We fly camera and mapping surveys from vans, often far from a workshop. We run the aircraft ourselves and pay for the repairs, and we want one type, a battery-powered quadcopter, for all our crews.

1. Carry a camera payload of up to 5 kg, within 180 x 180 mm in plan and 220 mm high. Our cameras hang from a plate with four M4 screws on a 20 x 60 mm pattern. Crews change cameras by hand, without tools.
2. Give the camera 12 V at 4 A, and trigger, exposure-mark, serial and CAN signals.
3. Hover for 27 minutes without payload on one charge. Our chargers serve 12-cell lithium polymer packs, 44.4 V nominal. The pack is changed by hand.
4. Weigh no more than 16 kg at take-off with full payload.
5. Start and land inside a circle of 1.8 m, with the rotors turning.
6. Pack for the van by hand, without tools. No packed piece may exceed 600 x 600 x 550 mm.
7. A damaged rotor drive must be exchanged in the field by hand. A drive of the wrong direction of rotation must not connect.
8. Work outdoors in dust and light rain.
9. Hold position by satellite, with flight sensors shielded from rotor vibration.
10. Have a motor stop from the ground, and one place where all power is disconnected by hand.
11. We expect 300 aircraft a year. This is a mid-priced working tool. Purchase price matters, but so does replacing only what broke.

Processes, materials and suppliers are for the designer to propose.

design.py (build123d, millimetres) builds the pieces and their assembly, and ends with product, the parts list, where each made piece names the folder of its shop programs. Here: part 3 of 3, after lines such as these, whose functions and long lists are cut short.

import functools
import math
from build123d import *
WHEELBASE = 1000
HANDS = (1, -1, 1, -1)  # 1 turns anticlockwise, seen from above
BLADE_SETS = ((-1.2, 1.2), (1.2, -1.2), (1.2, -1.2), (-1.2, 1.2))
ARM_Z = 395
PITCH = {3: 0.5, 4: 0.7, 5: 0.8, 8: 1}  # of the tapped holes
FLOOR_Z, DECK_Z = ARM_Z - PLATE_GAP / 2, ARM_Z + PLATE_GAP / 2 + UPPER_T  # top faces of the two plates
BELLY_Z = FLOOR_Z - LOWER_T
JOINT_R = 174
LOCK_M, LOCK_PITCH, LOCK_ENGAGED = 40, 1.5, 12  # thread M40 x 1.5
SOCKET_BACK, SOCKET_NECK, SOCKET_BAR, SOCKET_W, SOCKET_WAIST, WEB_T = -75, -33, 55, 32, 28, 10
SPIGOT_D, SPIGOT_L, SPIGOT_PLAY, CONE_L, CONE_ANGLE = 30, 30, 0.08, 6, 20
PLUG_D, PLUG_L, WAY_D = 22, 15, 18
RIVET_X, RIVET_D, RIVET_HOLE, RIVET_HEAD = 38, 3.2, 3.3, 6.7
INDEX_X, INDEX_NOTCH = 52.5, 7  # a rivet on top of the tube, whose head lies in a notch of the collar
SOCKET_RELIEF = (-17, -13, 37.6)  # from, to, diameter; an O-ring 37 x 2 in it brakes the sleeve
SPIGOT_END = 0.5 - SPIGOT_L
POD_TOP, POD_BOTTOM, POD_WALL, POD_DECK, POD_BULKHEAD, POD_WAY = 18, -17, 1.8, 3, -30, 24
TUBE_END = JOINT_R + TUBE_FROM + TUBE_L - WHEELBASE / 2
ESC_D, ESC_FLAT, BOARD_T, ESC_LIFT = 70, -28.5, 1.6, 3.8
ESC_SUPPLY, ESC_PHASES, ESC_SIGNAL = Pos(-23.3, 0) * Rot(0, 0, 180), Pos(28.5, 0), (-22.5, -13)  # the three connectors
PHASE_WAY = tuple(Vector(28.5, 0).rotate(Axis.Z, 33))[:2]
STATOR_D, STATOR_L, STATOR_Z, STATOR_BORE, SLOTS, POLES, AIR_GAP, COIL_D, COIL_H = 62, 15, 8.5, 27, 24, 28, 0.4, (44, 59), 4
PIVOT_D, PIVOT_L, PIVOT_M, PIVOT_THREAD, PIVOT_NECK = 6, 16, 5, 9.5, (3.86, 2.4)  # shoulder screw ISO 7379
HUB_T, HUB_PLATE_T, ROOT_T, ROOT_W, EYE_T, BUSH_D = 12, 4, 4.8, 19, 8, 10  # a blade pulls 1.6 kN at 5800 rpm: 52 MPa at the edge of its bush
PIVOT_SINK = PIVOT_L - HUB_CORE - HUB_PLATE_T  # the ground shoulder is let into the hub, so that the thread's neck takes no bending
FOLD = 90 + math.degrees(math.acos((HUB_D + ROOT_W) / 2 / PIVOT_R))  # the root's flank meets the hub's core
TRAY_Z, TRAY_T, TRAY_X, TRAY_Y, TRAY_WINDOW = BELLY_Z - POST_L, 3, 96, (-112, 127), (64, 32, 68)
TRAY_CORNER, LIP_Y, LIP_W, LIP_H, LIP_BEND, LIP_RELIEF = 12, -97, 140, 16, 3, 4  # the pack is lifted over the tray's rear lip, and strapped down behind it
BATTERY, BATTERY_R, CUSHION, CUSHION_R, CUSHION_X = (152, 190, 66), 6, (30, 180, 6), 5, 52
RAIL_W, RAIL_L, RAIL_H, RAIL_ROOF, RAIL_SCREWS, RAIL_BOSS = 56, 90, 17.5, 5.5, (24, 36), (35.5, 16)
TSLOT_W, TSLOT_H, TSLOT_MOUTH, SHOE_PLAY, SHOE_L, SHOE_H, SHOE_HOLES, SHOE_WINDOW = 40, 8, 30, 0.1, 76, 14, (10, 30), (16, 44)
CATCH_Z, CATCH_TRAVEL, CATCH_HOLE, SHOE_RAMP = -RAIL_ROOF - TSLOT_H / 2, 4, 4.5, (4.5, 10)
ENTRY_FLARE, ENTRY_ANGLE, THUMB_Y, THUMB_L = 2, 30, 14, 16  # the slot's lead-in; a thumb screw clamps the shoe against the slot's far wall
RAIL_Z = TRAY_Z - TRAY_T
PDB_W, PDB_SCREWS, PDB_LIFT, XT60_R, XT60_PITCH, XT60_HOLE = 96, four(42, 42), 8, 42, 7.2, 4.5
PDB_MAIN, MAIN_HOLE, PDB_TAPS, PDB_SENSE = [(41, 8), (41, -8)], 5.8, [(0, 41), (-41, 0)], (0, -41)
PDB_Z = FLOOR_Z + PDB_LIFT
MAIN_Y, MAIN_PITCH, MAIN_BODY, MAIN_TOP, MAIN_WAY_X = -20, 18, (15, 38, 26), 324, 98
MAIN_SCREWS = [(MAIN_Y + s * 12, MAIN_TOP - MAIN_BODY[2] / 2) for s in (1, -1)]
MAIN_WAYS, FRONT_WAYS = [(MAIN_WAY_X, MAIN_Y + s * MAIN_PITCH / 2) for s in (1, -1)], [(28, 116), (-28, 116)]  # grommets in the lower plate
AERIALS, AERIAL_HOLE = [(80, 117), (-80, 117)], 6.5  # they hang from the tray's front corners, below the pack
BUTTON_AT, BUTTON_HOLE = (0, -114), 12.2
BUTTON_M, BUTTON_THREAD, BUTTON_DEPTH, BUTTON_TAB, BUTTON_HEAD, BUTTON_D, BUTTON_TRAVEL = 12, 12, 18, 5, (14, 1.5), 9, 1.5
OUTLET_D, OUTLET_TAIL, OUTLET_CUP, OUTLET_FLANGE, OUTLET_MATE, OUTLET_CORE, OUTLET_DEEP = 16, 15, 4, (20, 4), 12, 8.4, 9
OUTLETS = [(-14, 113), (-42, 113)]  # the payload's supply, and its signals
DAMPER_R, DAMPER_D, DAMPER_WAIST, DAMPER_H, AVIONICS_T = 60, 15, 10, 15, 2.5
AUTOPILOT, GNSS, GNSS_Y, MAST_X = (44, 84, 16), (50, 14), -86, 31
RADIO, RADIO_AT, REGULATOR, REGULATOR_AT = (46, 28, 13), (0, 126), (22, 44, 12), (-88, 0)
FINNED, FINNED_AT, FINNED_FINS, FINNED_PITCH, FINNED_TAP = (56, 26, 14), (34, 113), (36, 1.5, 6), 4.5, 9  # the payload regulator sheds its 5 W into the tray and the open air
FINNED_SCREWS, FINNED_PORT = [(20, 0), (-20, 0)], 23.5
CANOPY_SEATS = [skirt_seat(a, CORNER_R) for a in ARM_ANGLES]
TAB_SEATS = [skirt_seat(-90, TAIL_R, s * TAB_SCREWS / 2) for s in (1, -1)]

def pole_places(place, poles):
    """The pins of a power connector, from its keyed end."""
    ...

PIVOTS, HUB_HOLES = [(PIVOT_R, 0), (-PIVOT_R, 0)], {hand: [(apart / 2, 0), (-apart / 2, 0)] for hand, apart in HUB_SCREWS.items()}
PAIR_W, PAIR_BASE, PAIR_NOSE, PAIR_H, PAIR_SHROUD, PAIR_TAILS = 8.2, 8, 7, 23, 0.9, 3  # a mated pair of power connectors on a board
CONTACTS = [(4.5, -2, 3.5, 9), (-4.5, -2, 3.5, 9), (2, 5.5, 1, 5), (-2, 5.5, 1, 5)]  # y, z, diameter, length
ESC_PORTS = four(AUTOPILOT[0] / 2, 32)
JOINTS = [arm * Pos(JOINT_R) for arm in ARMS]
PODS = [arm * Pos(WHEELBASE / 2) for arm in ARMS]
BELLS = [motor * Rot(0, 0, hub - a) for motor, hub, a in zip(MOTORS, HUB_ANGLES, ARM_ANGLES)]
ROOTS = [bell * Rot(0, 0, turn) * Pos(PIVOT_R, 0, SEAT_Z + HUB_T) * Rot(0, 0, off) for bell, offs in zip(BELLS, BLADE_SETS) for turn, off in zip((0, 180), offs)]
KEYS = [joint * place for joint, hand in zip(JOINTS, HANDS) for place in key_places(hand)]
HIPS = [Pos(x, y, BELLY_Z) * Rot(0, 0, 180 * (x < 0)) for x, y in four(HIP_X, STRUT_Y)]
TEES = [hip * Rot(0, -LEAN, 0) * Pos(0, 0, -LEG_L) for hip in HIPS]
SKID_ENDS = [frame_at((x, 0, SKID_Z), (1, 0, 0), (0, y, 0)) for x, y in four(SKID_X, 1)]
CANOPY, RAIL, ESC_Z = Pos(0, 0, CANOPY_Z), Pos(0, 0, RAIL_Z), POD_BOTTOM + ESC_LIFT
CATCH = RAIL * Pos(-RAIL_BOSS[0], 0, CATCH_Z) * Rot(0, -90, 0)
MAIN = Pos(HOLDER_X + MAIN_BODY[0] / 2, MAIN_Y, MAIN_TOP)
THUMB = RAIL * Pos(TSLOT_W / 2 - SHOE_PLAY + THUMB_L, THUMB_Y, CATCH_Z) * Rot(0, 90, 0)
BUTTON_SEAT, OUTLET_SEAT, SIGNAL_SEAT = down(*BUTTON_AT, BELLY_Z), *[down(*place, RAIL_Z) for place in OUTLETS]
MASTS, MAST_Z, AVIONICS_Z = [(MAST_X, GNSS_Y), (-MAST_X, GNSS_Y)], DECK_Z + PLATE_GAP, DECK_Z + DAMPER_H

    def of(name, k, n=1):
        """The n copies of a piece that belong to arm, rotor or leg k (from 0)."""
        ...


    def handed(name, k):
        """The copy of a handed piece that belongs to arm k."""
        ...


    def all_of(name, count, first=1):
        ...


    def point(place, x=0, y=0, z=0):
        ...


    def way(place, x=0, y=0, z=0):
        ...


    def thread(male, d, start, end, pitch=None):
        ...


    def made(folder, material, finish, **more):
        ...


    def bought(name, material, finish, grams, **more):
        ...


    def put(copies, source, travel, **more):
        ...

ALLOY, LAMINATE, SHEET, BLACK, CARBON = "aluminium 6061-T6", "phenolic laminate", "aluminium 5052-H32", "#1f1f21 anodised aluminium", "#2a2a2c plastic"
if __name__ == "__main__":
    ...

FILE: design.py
    GREY, UP, DOWN = "#48484b anodised aluminium", (0, 0, 1), (0, 0, -1)
    MOTOR = "frameless brushless outrunner motor 6215, 180 KV, 24 slots, 28 poles, 44.4 V, 60 A peak"
    ARM_PAIR = "blind-mate connector pair 22 mm, keyed, 2 x 60 A and 2 signal contacts, sockets floating 0.3"
    XT60, MR60, MAIN_PAIR = "XT60 connector", "MR60 connector, 3 poles", "anti-spark connector pair 60 V 200 A, 300 A briefly"
    BEARING, PLUNGER = "ball bearing 6900-2RS C3, 10 x 22 x 6", "index plunger M8x1, pin 4, travel 4, no rest position"
    BUTTON, OUTLET = "panel push button 12 mm, momentary, flush, 2 A", "circular connector M12 A, 4 pins, panel, front mount, 250 V, 4 A"
    SIGNAL = "circular connector M12 A, 8 pins, panel, front mount, 30 V, 2 A"
    # Every screw and stud in a tapped hole gets medium thread lock, not only those that are named so; a dry patch where it passes through ABS
    FASTENERS = {
        "ISO7380 M3x5": ("Pin screw", "Board screw"), "ISO7380 M3x6": ("Board post screw", "Controller screw"), "ISO7380 M3x8": ("Canopy screw", "Cover screw", "Connector screw"), "ISO7380 M3x12": ("Tab screw",),
        "ISO7380 M4x6": ("Damper screw",), "ISO7380 M4x10": ("Deck screw", "Floor screw", "Retainer screw, thread lock", "Post screw", "Tray screw", "Rail screw", "Mast screw", "Sole screw", "Regulator screw"),
        "ISO7380 M4x12": ("Corner screw", "Shell screw"), "ISO4026 M4x20": ("Post stud",),
        "ISO4762 M3x16": ("Clamp screw",), "ISO4762 M3x35": ("Hub screw, thread lock",), "ISO4762 M4x10": ("Motor screw, thread lock",), "ISO4762 M4x16": ("Bracket screw",),
        "ISO4762 M4x20": ("Holder screw",), "ISO4762 M4x25": ("Pinch screw",), "ISO10511 M3": ("Tab nut",), "ISO10511 M4": ("Pinch nut",), "CLINCH M3": ("Clinch nut",), "CLINCH M4": ("Sole nut",),
        "ISO2338 4x8": ("Key pin", "Stop pin"), "DIN137 M6": ("Wave washer",)}
    pieces = {
        "Lower plate": made("lower_plate", LAMINATE, CARBON),
        "Upper plate": made("upper_plate", LAMINATE, CARBON),
        "Lower shell": made("lower_shell", "ABS", "#3c3c3f paint"),
        "Canopy": made("canopy", "ABS", "#3c3c3f paint"),
        "Canopy gasket": made("canopy_gasket", "foam", "black rubber"),
        "Canopy bracket": made("canopy_bracket", SHEET, BLACK),
        "Canopy tab": made("canopy_tab", "PA12", "#3c3c3f plastic"),
        "Frame spacer": made("frame_spacer", ALLOY, BLACK),
        **{f"Arm socket {hand}": made(f"arm_socket_{hand.lower()}", ALLOY, GREY, threads=[thread(True, LOCK_M, (0, 0, 0), (SOCKET_RELIEF[1], 0, 0), LOCK_PITCH)]) for hand in ("CCW", "CW")},
        **{f"Arm fitting {hand}": made(f"arm_fitting_{hand.lower()}", ALLOY, GREY) for hand in ("CCW", "CW")},
        "Lock sleeve": made("lock_sleeve", ALLOY, GREY, threads=[thread(False, LOCK_M, (-LOCK_ENGAGED, 0, 0), (0, 0, 0), LOCK_PITCH)]),
        "Motor mount": made("motor_mount", ALLOY, BLACK),
        "Clamp cap": made("clamp_cap", ALLOY, BLACK),
        "Controller cover": made("controller_cover", ALLOY, BLACK),
        "Speed controller": made("speed_controller", "FR4", "green"),  # both boards are varnished by hand once they are tested
        "Thermal pad": made("thermal_pad", "silicone", "#8fa3b5 rubber"),
        "Motor base": made("motor_base", ALLOY, BLACK),
        "Motor shaft": made("motor_shaft", "stainless steel 420", "stainless steel"),
        "Shaft retainer": made("shaft_retainer", "stainless steel 303", "stainless steel"),
        **{f"Bell cap {hand}": made(f"bell_cap_{hand.lower()}", ALLOY, BLACK) for hand in ("CCW", "CW")},
        "Flux ring": made("flux_ring", "mild steel S235", "#1f1f21 paint"),
        **{f"Propeller hub {hand}": made(f"propeller_hub_{hand.lower()}", "aluminium 7075-T6", BLACK) for hand in ("CCW", "CW")},
        **{f"Hub plate {hand}": made(f"hub_plate_{hand.lower()}", "aluminium 7075-T6", BLACK) for hand in ("CCW", "CW")},
        "Propeller blade CCW": made("blade_ccw", "PA6-GF30", "#47474a plastic"),
        "Propeller blade CW": made("blade_cw", "PA6-GF30", "#47474a plastic"),
        "Strut bracket": made("strut_bracket", ALLOY, BLACK),
        "Skid tee": made("skid_tee", ALLOY, "#9a9a9c anodised aluminium"),
        "Skid pad": made("skid_pad", "foam", "#4c4c4f rubber"),
        "Battery post": made("battery_post", ALLOY, BLACK),
        "Battery tray": made("battery_tray", SHEET, BLACK),
        "Battery side": made("battery_side", LAMINATE, CARBON),
        "Battery stop": made("battery_stop", LAMINATE, CARBON),
        "Battery cushion": made("battery_cushion", "foam", "black rubber"),
        "Payload rail": made("payload_rail", ALLOY, BLACK),
        "Payload shoe": made("payload_shoe", ALLOY, GREY),
        "Connector holder": made("connector_holder", SHEET, BLACK),
        "Power board": made("power_board", "FR4", "green"),
        "Avionics tray": made("avionics_tray", LAMINATE, CARBON),
        "Mast plate": made("mast_plate", LAMINATE, CARBON),
        "Arm tube": bought("roll-wrapped carbon fibre tube 30 x 27, ground to h10, cut to 280, three pin holes", "carbon fibre", "#555558 plastic", 58),
        "Strut": bought("roll-wrapped carbon fibre tube 20 x 17, ground to h10, cut to 358", "carbon fibre", "#6e6e70 plastic", 48),
        "Skid": bought("roll-wrapped carbon fibre tube 20 x 17, ground to h10, cut to 500", "carbon fibre", "#5c5c5e plastic", 68),
        "Skid plug": bought("tube end plug or cap, plug for tube dia. 20 x 1-2", "polyethylene", "black plastic", 1.5),
        "Rubber washer": bought("rubber washer M3, 3.2 x 7 x 1.5, self-adhesive", "rubber EPDM", "black rubber", 0.06),
        "Arm O-ring": {"bought": "ORING 26x2", "material": "rubber EPDM", "finish": "black rubber"},
        "Sleeve O-ring": {"bought": "ORING 37x2", "material": "rubber EPDM", "finish": "black rubber"},
        "Arm rivet": bought("blind rivet 3.2 x 8, dome, stainless steel, grip 3 to 5", "stainless steel", "stainless steel", 0.6, set=True),
        "Index rivet": bought("blind rivet 3.2 x 6, dome, stainless steel, grip 0.5 to 3", "stainless steel", "stainless steel", 0.5, set=True),
        "Tee screw": {"bought": "ISO4762 M3x12", "material": "stainless steel", "finish": "blackened steel"},
        "Arm plug": bought(ARM_PAIR + ", pin half", "PA6 with gilt copper contacts", "black plastic", 12),
        "Arm receptacle": bought(ARM_PAIR + ", socket half", "PA6 with gilt copper contacts", "black plastic", 12),
        "Grommet": bought("rubber grommet for a 10 mm hole, 10 x 7, 1.5 mm panel", "rubber EPDM", "black rubber", 0.6),
        "Main grommet": bought("rubber grommet for a 12 mm hole, 12 x 8, 1.5 mm panel", "rubber EPDM", "black rubber", 0.8),
        "Motor stator": bought(MOTOR, "laminated silicon steel, copper in the slots", "steel", 185),
        "Motor winding": bought(MOTOR, "copper, varnished", "copper", 18),
        "Rotor magnets": bought(MOTOR, "neodymium magnets in a carrier", "nickel", 44),
        "Bearing outer ring": bought(BEARING, "bearing steel 100Cr6", "steel", 5.5),
        "Bearing inner ring": bought(BEARING, "bearing steel 100Cr6", "steel", 4),
        "Preload spring": bought("wave spring washer 10.2 x 13.6, free height 1.6, 25 N at 0.8, stainless", "stainless spring steel 301", "stainless steel", 0.1),
        "Pivot screw, thread lock": bought("shoulder screw 6 x 16, M5, ISO 7379, 12.9", "alloy steel 12.9", "blackened steel", 7.3,  # tightened to 3.5 N m
                                           threads=[thread(True, PIVOT_M, (0, 0, -PIVOT_NECK[1]), (0, 0, -PIVOT_THREAD))]),
        "Blade washer": bought("acetal washer M6, 6.4 x 12 x 0.5", "acetal (POM)", "black plastic", 0.06),
        "Blade bush": bought("plain bronze bush 6 x 10 x 8, knurled outside", "phosphor bronze", "bronze", 3.5),
        "Battery": bought("lithium polymer battery pack 12S, 44.4 V 16 Ah 15 C, 710 Wh, with protection board and thermistor, splash-proof IPX4", "lithium polymer cells in sealed shrink film", "#24262b plastic", 3980),
        "Battery strap": bought("hook-and-loop battery strap 20 x 600, with buckle and non-slip rubber face", "fabric webbing", "black fabric", 17, flexible=True),
        "Catch body": bought(PLUNGER, "stainless steel", "stainless steel", 6, threads=[thread(True, 8, (0, 0, -1), (0, 0, -15))]),
        "Catch pin": bought(PLUNGER, "steel pin with a PA6 knob", "black plastic", 6),
        "Thumb screw": bought("knurled thumb screw M4 x 16, with collar, head 16 x 9.5", "stainless steel 303", "stainless steel", 9, threads=[thread(True, 4, (0, 0, 0), (0, 0, -THUMB_L))]),
        "Main socket": bought(MAIN_PAIR + ", panel half", "PA6 with gilt copper contacts", "#d8404c plastic", 30,
                              threads=[thread(False, 3, (-MAIN_BODY[0] / 2, y - MAIN_Y, z - MAIN_TOP), (8 - MAIN_BODY[0] / 2, y - MAIN_Y, z - MAIN_TOP)) for y, z in MAIN_SCREWS]),
        "Main plug": bought(MAIN_PAIR + ", battery half", "PA6 with gilt copper contacts", "#d8404c plastic", 28),
        "Power socket": bought(XT60 + ", female, for boards, 60 A", "PA6 with gilt brass contacts", "yellow plastic", 3.5),
        "Power plug": bought(XT60 + ", male, for leads, 60 A", "PA6 with gilt brass contacts", "yellow plastic", 3.5),
        "Supply header": bought(XT60 + ", male, for boards, 60 A", "PA6 with gilt brass contacts", "yellow plastic", 3.5),
        "Supply plug": bought(XT60 + ", female, for leads that leave at the side, 60 A", "PA6 with gilt brass contacts", "yellow plastic", 3.5),
        "Phase socket": bought(MR60 + ", female, for boards, 60 A", "PA6 with gilt brass contacts", "yellow plastic", 5),
        "Phase plug": bought(MR60 + ", male, for leads that leave at the side, 60 A", "PA6 with gilt brass contacts", "yellow plastic", 5),
        "Board post": bought("hexagon standoff M3 x 8, female-female, 5.5 across flats, brass", "brass", "brass", 1.41,
                             threads=[thread(False, 3, (0, 0, z), (0, 0, PDB_LIFT / 2)) for z in (0, PDB_LIFT)]),
        "Damper": bought("silicone gel mount 15 x 15 M4, waisted, two tapped holes, 0.25 N/mm", "silicone gel between two steel plates", "black rubber", 6,
                         threads=[thread(False, 4, (0, 0, z), (0, 0, z + s * 4)) for z, s in ((0, 1), (DAMPER_H, -1))]),
        "Flight controller": bought("flight controller with IMU (gyroscopes, accelerometers) and barometer, 5 V 2.5 W", "boards in a plastic case", "black plastic", 60),
        "Satellite receiver": bought("GNSS receiver with compass, 5 V 1 W", "board and patch aerial in a plastic case", "#d9d9d9 plastic", 33),
        "Radio": bought("2.4 GHz control and telemetry radio, 5 V 2 W", "board in a plastic case", "black plastic", 25),
        "Avionics regulator": bought("step-down regulator module, 60 V in, 5 V 3 A out", "potted board", "#30507a plastic", 22),

        "Payload regulator": bought("step-down regulator module, 60 V in, 12 V 5 A out, IP67", "board potted in a finned aluminium case", "black anodised aluminium", 50,
                                    threads=[thread(False, 4, (x, y, 0), (x, y, FINNED_TAP)) for x, y in FINNED_SCREWS]),
        "Aerial": bought("2.4 GHz whip aerial with M6 bulkhead stud", "TPE over brass", "black plastic", 8, threads=[thread(True, 6, (0, 0, 0), (0, 0, 9), 0.75)]),
        "Aerial nut": bought("panel nut M6 x 0.75", "brass", "nickel", 0.5, threads=[thread(False, 6, (0, 0, 0), (0, 0, 2), 0.75)]),
        "Button body": bought(BUTTON, "stainless steel 304", "stainless steel", 5, threads=[thread(True, BUTTON_M, (0, 0, 0), (0, 0, -BUTTON_THREAD), 0.75)]),
        "Arming button": bought(BUTTON, "stainless steel 304", "stainless steel", 0.8),
        "Button nut": bought(BUTTON, "nickel brass", "nickel", 1.1, threads=[thread(False, BUTTON_M, (0, 0, -2), (0, 0, -5), 0.75)]),
        **{f"{name} {part}": entry for name, unit, contacts in (("Outlet", OUTLET, 0.77), ("Signal", SIGNAL, 1.13)) for part, entry in {
            "shell": bought(unit, "brass, nickel plated", "nickel", 18, threads=[thread(True, OUTLET_D, (0, 0, -OUTLET_TAIL), (0, 0, 0), 1.5), thread(False, OUTLET_MATE, (0, 0, -5), (0, 0, 4), 1)]),
            "insert": bought(unit, "pa66", "black plastic", 2),
            "contacts": bought(unit, "brass, gold plated", "gold", contacts),
            "nut": bought(unit, "brass, nickel plated", "nickel", 2.8, threads=[thread(False, OUTLET_D, (0, 0, -5), (0, 0, -2), 1.5)])}.items()},
        "Rim sealant": bought("polyurethane sealant", "polyurethane rubber", "black rubber", 0.7),
        "Port sealant": bought("polyurethane sealant, black", "polyurethane rubber", "black rubber", 0.1),
        **{name: {"bought": size, "finish": "stainless steel"} for size, names in FASTENERS.items() for name in names},
    }

    blade_copies = [f"Propeller blade {'CCW' if HANDS[k // 2] > 0 else 'CW'}-{k // 4 * 2 + k % 2 + 1}" for k in range(8)]
    bodies, joints, stops, drives = {"frame": []}, [], [], []
    joins = [["Canopy gasket-1", "Upper plate-1", "glue"], ["Stop pin-1", "Payload rail-1", "press"], ["Sole nut-1", "Connector holder-1", "press"],
             ["Main plug-1", "Main socket-1", "press"],  # held by its sprung contacts, and pulled by hand
             ["Flight controller-1", "Avionics tray-1", "glue"], ["Satellite receiver-1", "Mast plate-1", "glue"],  # these and the next two stand on foam tape
             *[[unit, "Upper plate-1", "glue"] for unit in ("Radio-1", "Avionics regulator-1")],
             *[[part, "Battery tray-1", "glue"] for part in (*all_of("Battery cushion", 2), *all_of("Battery side", 2), "Battery stop-1")],  # self-adhesive cushions, walls in epoxy
             *[[washer, "Canopy-1", "glue"] for washer in all_of("Rubber washer", 6)],
             *[[strap, held, "tie"] for strap in all_of("Battery strap", 2) for held in ("Battery-1", "Battery tray-1")],  # drawn tight and shut by hook and loop
             *[[guard, "Lower plate-1", "snap"] for guard in all_of("Grommet", 2, 5) + all_of("Main grommet", 2)],  # a grommet is folded into its hole and springs open
             ["Outlet insert-1", "Outlet shell-1", "glue"], ["Signal insert-1", "Signal shell-1", "glue"],  # they are sold as one
             ["Rim sealant-1", "Upper plate-1", "glue"], *[[f"Port sealant-{k + 1}", handed("Arm socket", k), "glue"] for k in range(4)]]
    arm_steps, rotor_steps, leg_steps = [], [], []
    for k, (joint, pod, bell) in enumerate(zip(JOINTS, PODS, BELLS)):
        n, out, inward, skid = k + 1, way(joint, x=1), way(joint, x=-1), f"Skid-{k // 2 + 1}"
        one = lambda name: f"{name}-{n}"
        outer, inner, coils = of("Bearing outer ring", k, 2), of("Bearing inner ring", k, 2), of("Motor winding", k, 2)
        socket, fitting, washers, bushes = handed("Arm socket", k), handed("Arm fitting", k), of("Blade washer", k, 4), of("Blade bush", k, 2)
        cap, hub, plate = handed("Bell cap", k), handed("Propeller hub", k), handed("Hub plate", k)
        bodies[f"arm {n}"] = [*map(one, ("Arm O-ring", "Arm plug", "Arm tube", "Motor mount", "Clamp cap", "Controller cover", "Thermal pad", "Speed controller", "Grommet", "Motor base", "Motor stator")),
                              *map(one, ("Arm rivet", "Index rivet", "Pin screw", "Supply header", "Supply plug", "Phase socket", "Phase plug")),
                              fitting, *coils, *outer, *[c for name in ("Clamp screw", "Cover screw", "Controller screw", "Motor screw, thread lock") for c in of(name, k, 4)]]
        bodies[f"sleeve {n}"] = [one("Lock sleeve")]
        bodies[f"rotor {n}"] = [cap, *map(one, ("Flux ring", "Rotor magnets", "Motor shaft", "Preload spring", "Shaft retainer", "Retainer screw, thread lock")), hub, plate,
                                *inner, *of("Hub screw, thread lock", k, 2), *of("Pivot screw, thread lock", k, 2), *washers, *of("Wave washer", k, 2)]
        unlocked = 360 * (LOCK_ENGAGED / LOCK_PITCH + 1)
        # The sleeve runs on the socket's thread; once off it, it stays captive on the arm and leaves with it
        joints += [{"name": f"arm {n} release", "type": "slide", "on": "frame", "moves": f"arm {n}", "at": point(joint), "axis": out, "range": [0, SPIGOT_L + 15], "comes_out": True, "after": {f"arm {n} lock": unlocked}},
                   {"name": f"arm {n} lock", "type": "screw", "on": "frame", "moves": f"sleeve {n}", "at": point(joint), "axis": out, "pitch": LOCK_PITCH, "range": [0, unlocked], "comes_out": True},
                   {"name": f"rotor {n}", "type": "hinge", "on": f"arm {n}", "moves": f"rotor {n}", "at": point(bell), "axis": [0, 0, HANDS[k]]}]
        drives.append({"joint": f"rotor {n}", "by": [one("Motor stator"), one("Rotor magnets")], "rated": 1.3, "peak": 3, "speed": 5800 * 6})  # 0.053 N m per A; 5800 rpm under its propeller
        for i, side in enumerate("ab"):
            copy, off = blade_copies[2 * k + i], BLADE_SETS[k][i]
            bodies[f"blade {n}{side}"] = [copy, bushes[i]]
            joins.append([copy, bushes[i], "overmould"])
            joints.append({"name": f"blade {n}{side} fold", "type": "hinge", "on": f"rotor {n}", "moves": f"blade {n}{side}", "at": point(ROOTS[2 * k + i]), "axis": [0, 0, 1],
                           "range": [round(s * FOLD - off, 1) for s in (-1, 1)], "holds_by": [washers[2 * i + 1], copy]})  # 0.3 N m of friction: a hand folds it, rotation pulls it straight
            stops += [{"joint": joints[-1]["name"], "at": end, "between": [copy, hub]} for end in joints[-1]["range"]]
        joins += [*[[pin, socket, "press"] for pin in of("Key pin", k, 3)], [one("Arm receptacle"), socket, "glue"], [one("Clinch nut"), one("Canopy bracket"), "press"],
                  [one("Arm plug"), fitting, "glue"], [one("Arm tube"), fitting, "glue"], [one("Arm tube"), one("Clamp cap"), "clamp"], [one("Thermal pad"), one("Controller cover"), "glue"],
                  [one("Grommet"), one("Motor mount"), "snap"], [one("Motor stator"), one("Motor base"), "glue"],
                  *[[c, one("Motor base"), "press"] for c in outer], [one("Motor shaft"), cap, "press"],
                  [one("Flux ring"), cap, "press"], [one("Rotor magnets"), one("Flux ring"), "glue"],  # the ring goes on with retaining compound; the finished bell is balanced with putty
                  [one("Strut"), one("Strut bracket"), "clamp"], [one("Strut"), one("Skid tee"), "clamp"], [skid, one("Skid tee"), "clamp"],
                  [one("Skid plug"), skid, "press"], [one("Skid pad"), skid, "press"],  # the foam is stretched over the tube
                  [one("Power socket"), "Power board-1", "solder"], [one("Supply header"), one("Speed controller"), "solder"], [one("Phase socket"), one("Speed controller"), "solder"],
                  [one("Power plug"), one("Power socket"), "press"], [one("Supply plug"), one("Supply header"), "press"], [one("Phase plug"), one("Phase socket"), "press"]]  # plugs hold by their sprung contacts
        # The arm plug goes in with its leads on. They are drawn through fitting and tube, and get their plugs where they hang out of the open pod, as do the motor's.
        # With 50 of slack in each lead, the controller is plugged in below the pod before its cover shuts, and comes out again the same way.
        arm_steps += [
            {"group": f"bell {n}", "steps": [{"put": [cap]}, put(one("Motor shaft"), UP, 45), put(one("Flux ring"), DOWN, 30), put(one("Rotor magnets"), DOWN, 40), put(one("Preload spring"), DOWN, 30)]},
            {"group": f"stator {n}", "steps": [{"put": [one("Motor stator"), *coils]}]},
            {"group": f"motor {n}", "steps": [{"put": [one("Motor base")]}, put([outer[0], inner[0]], DOWN, 15), put([outer[1], inner[1]], UP, 15), put(f"@stator {n}", UP, 30),
                                              put(f"@bell {n}", UP, 40), put(one("Shaft retainer"), DOWN, 10), put(one("Retainer screw, thread lock"), DOWN, 15)]},
            {"group": f"board {n}", "steps": [{"put": [one("Speed controller")]}, put([one("Supply header"), one("Phase socket")], UP, 10)]},
            {"group": f"controller {n}", "steps": [{"put": [one("Controller cover")]}, put(one("Thermal pad"), UP, 10), put(f"@board {n}", UP, 10), put(of("Controller screw", k, 4), UP, 10),
                                                   put([one("Supply plug"), one("Phase plug")], UP, 10)]},
            {"group": f"pod {n}", "steps": [{"put": [one("Motor mount")]}, put(one("Grommet"), UP, 10), put(f"@motor {n}", UP, 20), put(of("Motor screw, thread lock", k, 4), DOWN, 40)]},
            {"group": f"arm {n}", "steps": [{"put": [fitting]}, put(one("Arm O-ring"), inward, 25), put(one("Arm plug"), inward, 25), put(one("Lock sleeve"), out, 75), put(one("Arm tube"), out, 50),
                                            put(one("Index rivet"), UP, 10), put(one("Arm rivet"), DOWN, 12), put(f"@pod {n}", out, 50), put(one("Clamp cap"), DOWN, 20), put(of("Clamp screw", k, 4), DOWN, 25),
                                            put(one("Pin screw"), UP, 10), put(f"@controller {n}", DOWN, 35), put(of("Cover screw", k, 4), DOWN, 15)]},
            put(one("Sleeve O-ring"), out, 20), put(f"@arm {n}", out, 60)]  # the arm is pushed in, and its sleeve then screwed home
        # A propeller is stacked upside down on its pivot screws, from two blades matched to 0.1 g, and balanced before it goes on its motor.
        rotor_steps += [*[{"group": f"blade {n}{side}", "steps": [{"put": [bushes[i]]}, put(blade_copies[2 * k + i], UP, 10)]} for i, side in enumerate("ab")],  # moulded round its bush
                        {"group": f"propeller {n}", "steps": [{"put": [plate]}, put(of("Pivot screw, thread lock", k, 2), UP, 30), put(of("Wave washer", k, 2), DOWN, 25), put(washers[1::2], DOWN, 25),
                                                              put(f"@blade {n}a", DOWN, 25), put(f"@blade {n}b", DOWN, 25), put(washers[::2], DOWN, 15), put(hub, DOWN, 25)]},
                        put(f"@propeller {n}", UP, 15), put(of("Hub screw, thread lock", k, 2), UP, 40)]
    for side in (0, 1):
        legs, up_leg = (2 * side, 2 * side + 1), way(TEES[2 * side], z=1)
        ends = lambda name, travel: [put(f"{name}-{k + 1}", way(SKID_ENDS[k], z=1), travel) for k in legs]
        leg_steps += [
            {"group": f"leg {side + 1}", "steps": [{"put": [f"Skid-{side + 1}"]}, *ends("Skid tee", 220), *ends("Skid pad", 170), *ends("Skid plug", 15), put(of("Strut", side, 2), up_leg, 40),
                                                   put(of("Tee screw", side, 8), way(TEES[2 * side], x=1), 15)]},
            put(f"@leg {side + 1}", [-v for v in up_leg], 55),
            put(of("Pinch screw", side, 2), way(HIPS[2 * side], y=-1), 30), put(of("Pinch nut", side, 2), way(HIPS[2 * side], y=1), 12)]
    bodies |= {"payload shoe": ["Payload shoe-1"], "catch pin": ["Catch pin-1"], "thumb screw": ["Thumb screw-1"], "arming button": ["Arming button-1"]}
    joints += [{"name": "payload slide", "type": "slide", "on": "frame", "moves": "payload shoe", "at": point(RAIL, z=CATCH_Z), "axis": [0, -1, 0], "range": [0, RAIL_L], "comes_out": True,
                "after": {"payload clamp": 360, "payload catch": CATCH_TRAVEL}, "holds_by": ["Catch pin-1", "Payload shoe-1"]},
               {"name": "payload clamp", "type": "screw", "on": "frame", "moves": "thumb screw", "at": point(THUMB), "axis": [1, 0, 0], "pitch": PITCH[4], "range": [0, 12 * 360], "comes_out": True},
               {"name": "payload catch", "type": "slide", "on": "frame", "moves": "catch pin", "at": point(CATCH), "axis": [-1, 0, 0], "range": [0, CATCH_TRAVEL], "holds_by": ["Catch body-1", "Catch pin-1"]},
               {"name": "arming button", "type": "slide", "on": "frame", "moves": "arming button", "at": point(BUTTON_SEAT), "axis": [0, 0, 1], "range": [0, BUTTON_TRAVEL], "holds_by": ["Button body-1", "Arming button-1"]}]

    order = [
        {"put": ["Lower plate-1"]}, put("Lower shell-1", DOWN, 60), put(all_of("Frame spacer", 4, 5), UP, 55), put(all_of("Shell screw", 4), DOWN, 15),
        put(all_of("Grommet", 2, 5), UP, 10), put(all_of("Main grommet", 2), UP, 10), put(["Button body-1", "Arming button-1"], DOWN, 25), put("Button nut-1", UP, 25),
        *[step for k, joint in enumerate(JOINTS) for step in (
            {"group": f"socket {k + 1}", "steps": [{"put": [handed("Arm socket", k)]}, put(f"Key pin-{3 * k + 3}", way(KEYS[3 * k + 2], z=1), 12), put(of("Arm receptacle", k), way(joint, x=1), 50),
                                                   *[put(f"Key pin-{i + 1}", way(KEYS[i], z=1), 12) for i in (3 * k, 3 * k + 1)]]},
            {"put": [f"@socket {k + 1}"], "path": [way(joint, x=-26), [0, 0, 55]]})],
        put(all_of("Floor screw", 4), DOWN, 15), put(all_of("Strut bracket", 4), DOWN, 15), put(all_of("Bracket screw", 8), DOWN, 22), put(all_of("Frame spacer", 4), UP, 55),
        {"group": "main connector", "steps": [{"put": ["Connector holder-1"]}, put("Sole nut-1", UP, 5), put("Main socket-1", (1, 0, 0), 15), put(all_of("Connector screw", 2), (-1, 0, 0), 12)]},
        put("@main connector", DOWN, 20), put(all_of("Bracket screw", 2, 9) + all_of("Holder screw", 2), DOWN, 25),
        put(all_of("Board post", 4), UP, 15), put(all_of("Board post screw", 4), DOWN, 10),
        {"group": "power board", "steps": [{"put": ["Power board-1"]}, put(all_of("Power socket", 4), UP, 10)]},
        put("@power board", UP, 50), put(all_of("Board screw", 4), UP, 10), put(all_of("Power plug", 4), UP, 15),
        put(all_of("Post stud", 4), DOWN, 15), put(all_of("Battery post", 6), DOWN, 15), put(all_of("Post screw", 2), UP, 12),
        {"group": "deck", "steps": [{"put": ["Upper plate-1"]}, put(all_of("Damper", 4) + all_of("Frame spacer", 2, 9), UP, 10), put(all_of("Damper screw", 4) + all_of("Mast screw", 2), DOWN, 15)]},
        {"put": ["Rim sealant-1", *all_of("Port sealant", 4)], "in_place": "poured"},  # laid as beads from a cartridge
        put("@deck", UP, 20), put(all_of("Deck screw", 16), UP, 15),
        *[step for k, seat in enumerate(CANOPY_SEATS) for step in (
            {"group": f"canopy bracket {k + 1}", "steps": [{"put": of("Canopy bracket", k)}, put(of("Clinch nut", k), way(seat, z=-1), 5)]}, put(f"@canopy bracket {k + 1}", UP, 15))],
        put(all_of("Corner screw", 8), UP, 18),
        *leg_steps,
        {"group": "tray", "steps": [{"put": ["Payload rail-1"]}, put("Stop pin-1", UP, 12), put(["Catch body-1", "Catch pin-1"], (-1, 0, 0), 25), put("Battery tray-1", UP, 10), put(all_of("Rail screw", 4), UP, 15),
                                    put(all_of("Battery cushion", 2) + all_of("Battery side", 2) + ["Battery stop-1"], UP, 10),
                                    *[put([f"{name} {part}-1" for part in ("shell", "insert", "contacts")], DOWN, 22) for name in ("Outlet", "Signal")], put(all_of("Aerial", 2), DOWN, 15),
                                    put(["Outlet nut-1", "Signal nut-1", *all_of("Aerial nut", 2)], UP, 20), put("Payload regulator-1", UP, 10), put(all_of("Regulator screw", 2), DOWN, 15)]},
        put("@tray", DOWN, 100), put(all_of("Tray screw", 6) + ["Sole screw-1"], DOWN, 15),
        put("Payload shoe-1", (0, -1, 0), RAIL_L, aside={"Catch pin-1": [-CATCH_TRAVEL, 0, 0]}), put("Thumb screw-1", (1, 0, 0), 15),
        *arm_steps,
        put("Avionics tray-1", UP, 15), put(all_of("Damper screw", 4, 5), UP, 10), put(["Flight controller-1", "Radio-1", "Avionics regulator-1"], UP, 20),
        put("Mast plate-1", UP, 10), put(all_of("Mast screw", 2, 3), UP, 15), put("Satellite receiver-1", UP, 15), put("Canopy gasket-1", UP, 20),
        {"group": "canopy", "steps": [{"put": ["Canopy-1"]}, *[put(of("Rubber washer", k), way(seat, z=-1), 5) for k, seat in enumerate(CANOPY_SEATS + TAB_SEATS)],
                                      put("Canopy tab-1", way(TAB_SEATS[0], z=1), 10), put(all_of("Tab screw", 2), way(TAB_SEATS[0], z=1), 15), put(all_of("Tab nut", 2), way(TAB_SEATS[0], z=-1), 10)]},
        put("@canopy", UP, 90), *[put(of("Canopy screw", k), way(seat, z=1), 12) for k, seat in enumerate(CANOPY_SEATS)],
        *rotor_steps,
        {"put": ["Battery-1"], "path": [[0, 0, LIP_H - CUSHION[2] + 1], [0, -230, 0]]}, {"put": all_of("Battery strap", 2), "in_place": "threaded"}, put("Main plug-1", DOWN, 15)]

    # Supply rails
    #   44.4 V (50.4 V full), 30 A in hover, 53 A at 16 kg, 240 A with all four motors at their peak, which the flight controller cuts back to 100 A after 3 s: battery (240 A), anti-spark main plug (300 A briefly),
    #     two 6 AWG leads, shunts of the power board. Each rotor: XT60 on the power board, 12 AWG leads, arm connector, tube, XT60 on the speed controller,
    #     which limits its current to the stator's peak of 60 A, MR60 and three phase leads.
    #     The pack's protection board cuts off only a short, above 400 A; the rotors' bus has no fuse besides. Two fused taps on the power board feed the regulators.
    #   5 V, 3 A: avionics regulator to the flight controller, which feeds the satellite receiver, the radio and the arming button.
    #   12 V, 5 A: payload regulator to the four-pin outlet under the battery tray, on two pins for each pole.
    # Signals: a throttle pair from the flight controller to each speed controller; volts and amperes from the power board; a coaxial lead to each aerial;
    #   eight cores from the flight controller to the payload's eight-pin outlet: shutter trigger, exposure mark, time pulse, serial pair, CAN pair and ground.
    # The rotors have no brake or encoder. The arming button and the radio cut the throttle, on which the controllers stop; the main plug isolates everything.
    def lead(d, colour, body, place, *stations):
        return {"d": d, "finish": f"{colour} rubber", "through": [[body, point(place, *at), way(place, *Vector(heading).normalized())] for at, heading in stations]}

    def twin(aside, *stations):
        """A red and a black lead side by side."""
        return [lead(1.8, colour, "frame", Pos(*[s * v for v in aside]), *stations) for s, colour in POLES_PAIR]

    X, Y, BACK_X, BACK_Y, FRAME, POLES_PAIR = (1, 0, 0), (0, 1, 0), (-1, 0, 0), (0, -1, 0), Pos(), ((1, "red"), (-1, "black"))
    pdb_top, esc_top, port_z, pod_x = PDB_Z + BOARD_T, ESC_Z + BOARD_T, AVIONICS_Z + AVIONICS_T + AUTOPILOT[2] / 2, WHEELBASE / 2 - JOINT_R
    (power_y, power_z, *_), signal_z, unit_z = CONTACTS[0], CONTACTS[2][1], DECK_Z + REGULATOR[2] / 2
    hood_z, cables = esc_top + PAIR_H - 4, []  # where a lead leaves the side of its plug

    def slack(angle, start=72, pitch=52, radius=8):
        """A lead's way along the arm's tube, in a loose twist of three and a half turns."""
        rounds = [math.radians(angle + 90 * i) for i in range(15)]
        return [((start + pitch * i / 4, radius * math.cos(a), radius * math.sin(a)), (pitch / math.tau, -radius * math.sin(a), radius * math.cos(a))) for i, a in enumerate(rounds)]

    for k, (joint, (px, py)) in enumerate(zip(JOINTS, ESC_PORTS)):
        arm, sx, sy, plug_x = f"arm {k + 1}", math.copysign(1, px), math.copysign(1, py), XT60_R - JOINT_R
        for (s, colour), (x, y) in zip(POLES_PAIR, pole_places(ESC_SUPPLY, 2)[::-1]):
            cables += [lead(3.8, colour, "frame", joint, ((plug_x, s * XT60_PITCH / 2, pdb_top + PAIR_H - ARM_Z), UP), ((plug_x + 13, s * 4, 22.6), X),
                            ((SOCKET_BACK - 2, s * power_y, power_z), X), ((-SPIGOT_L - PLUG_L, s * power_y, power_z), X)),
                       lead(3.8, colour, arm, joint, ((SPIGOT_END + PLUG_L, s * power_y, power_z), X), ((RIVET_X, s * power_y, power_z), X), *slack(60 * s - 90),
                            ((pod_x + TUBE_END, y, hood_z), X), ((pod_x + x - PAIR_W / 2, y, hood_z), X))]
        cables += [lead(1.8, "white", "frame", FRAME, ((px - sx * 3, py, port_z), (sx, 0, 0)), ((sx * 48, sy * 44, port_z - 6), (sx, sy, -1)), (point(joint, -92, 0, 22), DOWN),
                        (point(joint, SOCKET_BACK - 2, 0, signal_z), way(joint, x=1)), (point(joint, -SPIGOT_L - PLUG_L, 0, signal_z), way(joint, x=1))),
                   lead(1.8, "white", arm, joint, ((SPIGOT_END + PLUG_L, 0, signal_z), X), ((INDEX_X, 0, signal_z), X), *slack(90), ((pod_x + POD_BULKHEAD - 2, -9.5, 2), X),
                        ((pod_x + ESC_SIGNAL[0], ESC_SIGNAL[1], -7), DOWN), ((pod_x + ESC_SIGNAL[0], ESC_SIGNAL[1], esc_top), DOWN))]
        for (x, y), (dx, dy), back, colour in zip(pole_places(ESC_PHASES, 3), ((-0.9, -1.55), (1.7, 0), (-0.9, 1.55)), (12.5, 15.5, 18.5), ("orange", "yellow", "blue")):
            across, rise = Vector(0, back - y, -5 - hood_z), (PHASE_WAY[0] + dx, PHASE_WAY[1] + dy)  # a service loop over the board
            cables.append(lead(2.6, colour, arm, PODS[k], ((x - PAIR_W / 2, y, hood_z), BACK_X), ((11, y, hood_z), BACK_X), (Vector(11 - across.length / 2, y, hood_z) + across / 2, across),
                               ((11, back, -5), X), ((*rise, hood_z), UP), ((*rise, POD_TOP + STATOR_Z - COIL_H + 0.5), UP)))
    main_x, plug_end = MAIN.position.X, MAIN_TOP - MAIN_BODY[2] - 20
    for (s, colour), (x, y), (bx, by) in zip(POLES_PAIR, MAIN_WAYS, PDB_MAIN):
        cables += [lead(7.8, colour, "frame", FRAME, ((main_x, y, MAIN_TOP), UP), (((main_x + x) / 2, y, (MAIN_TOP + BELLY_Z - 1) / 2), (-1.2, 0, 1)), ((x, y, BELLY_Z - 1), UP),
                        ((x, y, pdb_top), UP), (((x + bx) / 2, (y + by) / 2, 411), (bx - x, by - y, 0)), ((bx, by, pdb_top), DOWN)),
                   lead(7.8, colour, "frame", FRAME, ((54, -BATTERY[1] / 2, 318 - 8 * s), BACK_Y), ((81, -122, 314 - 10 * s), (1, 0, -0.2)), ((108, -102, 284 - 12 * s), (0, 1, -1.4)),
                        ((114, y - 28, 249 - 3 * s), Y), ((main_x, y, plug_end), UP))]
    (ax, ay), (bx, by), reach, cups_z, finned_z = FINNED_AT, REGULATOR_AT, REGULATOR[1] / 2 - 3, RAIL_Z + OUTLET_TAIL + OUTLET_CUP, TRAY_Z + FINNED[2] - 3
    through_floor = lambda side, dy: [((FRONT_WAYS[side][0], FRONT_WAYS[side][1] + dy, z), DOWN) for z in (FLOOR_Z + 6, BELLY_Z - 3)]
    cables += [
        *twin((1.1, 0, 0), ((*PDB_TAPS[0], pdb_top), UP), ((12, 76, 402), (0.4, 1, 0)), *through_floor(0, -1.2), ((ax + FINNED_PORT, ay, finned_z + 12), DOWN), ((ax + FINNED_PORT, ay, finned_z), DOWN)),
        *twin((0, 1.1, 0), ((ax - FINNED_PORT, ay, finned_z), UP), ((ax - FINNED_PORT, ay, cups_z), UP), (((ax - FINNED_PORT + OUTLETS[0][0]) / 2, ay, cups_z + 12), BACK_X), ((*OUTLETS[0], cups_z), DOWN)),
        lead(3.5, "grey", "frame", FRAME, ((-12, AUTOPILOT[1] / 2 - 3, port_z), Y), ((-27, 60, port_z), BACK_X), ((-42, 62, 428), DOWN), ((-42, 62, 416), DOWN), ((-36, 86, 400), (0.3, 1, 0)),
             *through_floor(1, -1.2), ((*OUTLETS[1], cups_z), DOWN)),
        *twin((1.1, 0, 0), ((*PDB_TAPS[1], pdb_top), UP), ((-50, -18, 408), (-0.4, -1, 0.3)), ((-60, -42, DECK_Z - 1), (-0.6, -0.3, 1)), ((bx + 8, -40, unit_z + 1), (-1, 0.6, 0)), ((bx, by - reach, unit_z), Y)),
        *twin((0.8, -0.8, 0), ((bx, by + reach, unit_z), Y), ((bx + 14, 34, unit_z + 6), (1, 0, 0.5)), ((-44, 18, port_z), (1, -0.3, 0)), ((3 - AUTOPILOT[0] / 2, 16, port_z), X)),
        lead(2.4, "grey", "frame", FRAME, ((*PDB_SENSE, pdb_top), UP), ((22, -54, 404), (1, -0.2, 0.3)), ((54, -38, DECK_Z), (0.2, 0.5, 1)), ((42, -18, port_z - 1), (-1, 0.5, 0.3)), ((AUTOPILOT[0] / 2 - 3, -16, port_z), BACK_X)),
        lead(2, "grey", "frame", FRAME, ((*BUTTON_AT, BELLY_Z + BUTTON_DEPTH + BUTTON_TAB), UP), ((-22, -84, 404), (-0.7, 1, 0)), ((-42, -58, 410), (-0.6, 1, 0.5)), ((-52, -32, 432), (0, 0.6, 1)), ((-40, -17, port_z), (1, 0.3, 0.1)), ((3 - AUTOPILOT[0] / 2, -16, port_z), X)),
        lead(2.6, "black", "frame", FRAME, ((0, GNSS_Y + GNSS[0] / 2, MAST_Z + 7), Y), ((-12, -46, MAST_Z + 5), (-1, 0, -0.3)), ((-22, -58, 458), (0, -0.5, -1)), ((-13, -54, port_z + 1), (0.3, 1, -0.3)), ((-12, 3 - AUTOPILOT[1] / 2, port_z), Y)),
        lead(2, "black", "frame", FRAME, ((12, RADIO_AT[1] - RADIO[1] / 2 + 3, DECK_Z + RADIO[2] / 2), BACK_Y), ((12, 96, 435), (0, -1, 0.7)), ((12, 65, port_z), BACK_Y), ((12, AUTOPILOT[1] / 2 - 3, port_z), BACK_Y)),
        *[lead(1.8, "black", "frame", FRAME, ((s * RADIO[0] / 2, RADIO_AT[1] - 6, unit_z), (s, 0, 0)), ((s * 50, 92, unit_z), BACK_Y), ((s * 50, 62, 416), DOWN), ((s * 44, 80, 402), (-0.4 * s, 1, 0)),
               *through_floor(side, 2), ((x, y, RAIL_Z + 9), DOWN)) for side, (s, (x, y)) in enumerate(zip((1, -1), AERIALS))]]

    spin = lambda turns: {f"rotor {n}": 360 * turns for n in (1, 2, 3, 4)}
    fold = lambda angle: {f"blade {k + 1}{side} fold": s * angle for k in range(4) for side, s in zip("ab", (HANDS[k], -HANDS[k]))}
    product = {
        "name": "quadcopter survey drone, 1000 mm", "yearly": 300, "balances": True,
        "pieces": pieces, "bodies": bodies, "joins": joins, "joints": joints, "stops": stops, "drives": drives, "cables": cables, "order": order,
        "tools": [{"on": "Payload shoe-1", "at": point(RAIL, x=SHOE_HOLES[0] + 2, z=CATCH_Z + TSLOT_H / 2 - SHOE_PLAY - SHOE_H), "payload_kg": 5}],
        "carries": [{"on": ["Payload shoe-1"], "newtons": 50}],
        "tolerances": {f"{name} {hand}": {"features": [{"at": [x, y, z], "d": PIVOT_D, "size": "H7", "position": 0.025} for x, y in PIVOTS]}  # both pivot screws pass through plate and hub
                       for name, z in (("Hub plate", HUB_PLATE_T / 2), ("Propeller hub", HUB_T - PIVOT_SINK / 2)) for hand in ("CCW", "CW")},
        "show": [{"move": fold(85), "seconds": 0.8}, {"move": fold(0), "seconds": 0.8}, {"move": spin(1), "seconds": 1.2}, {"move": spin(10), "seconds": 3.5, "steady": True}],
        "spec": {"grams": 10800, "size": [None, None, 500], "volts": 44.4, "watts": 1300, "run_hours": 0.45, "use": "outdoor"},
    }
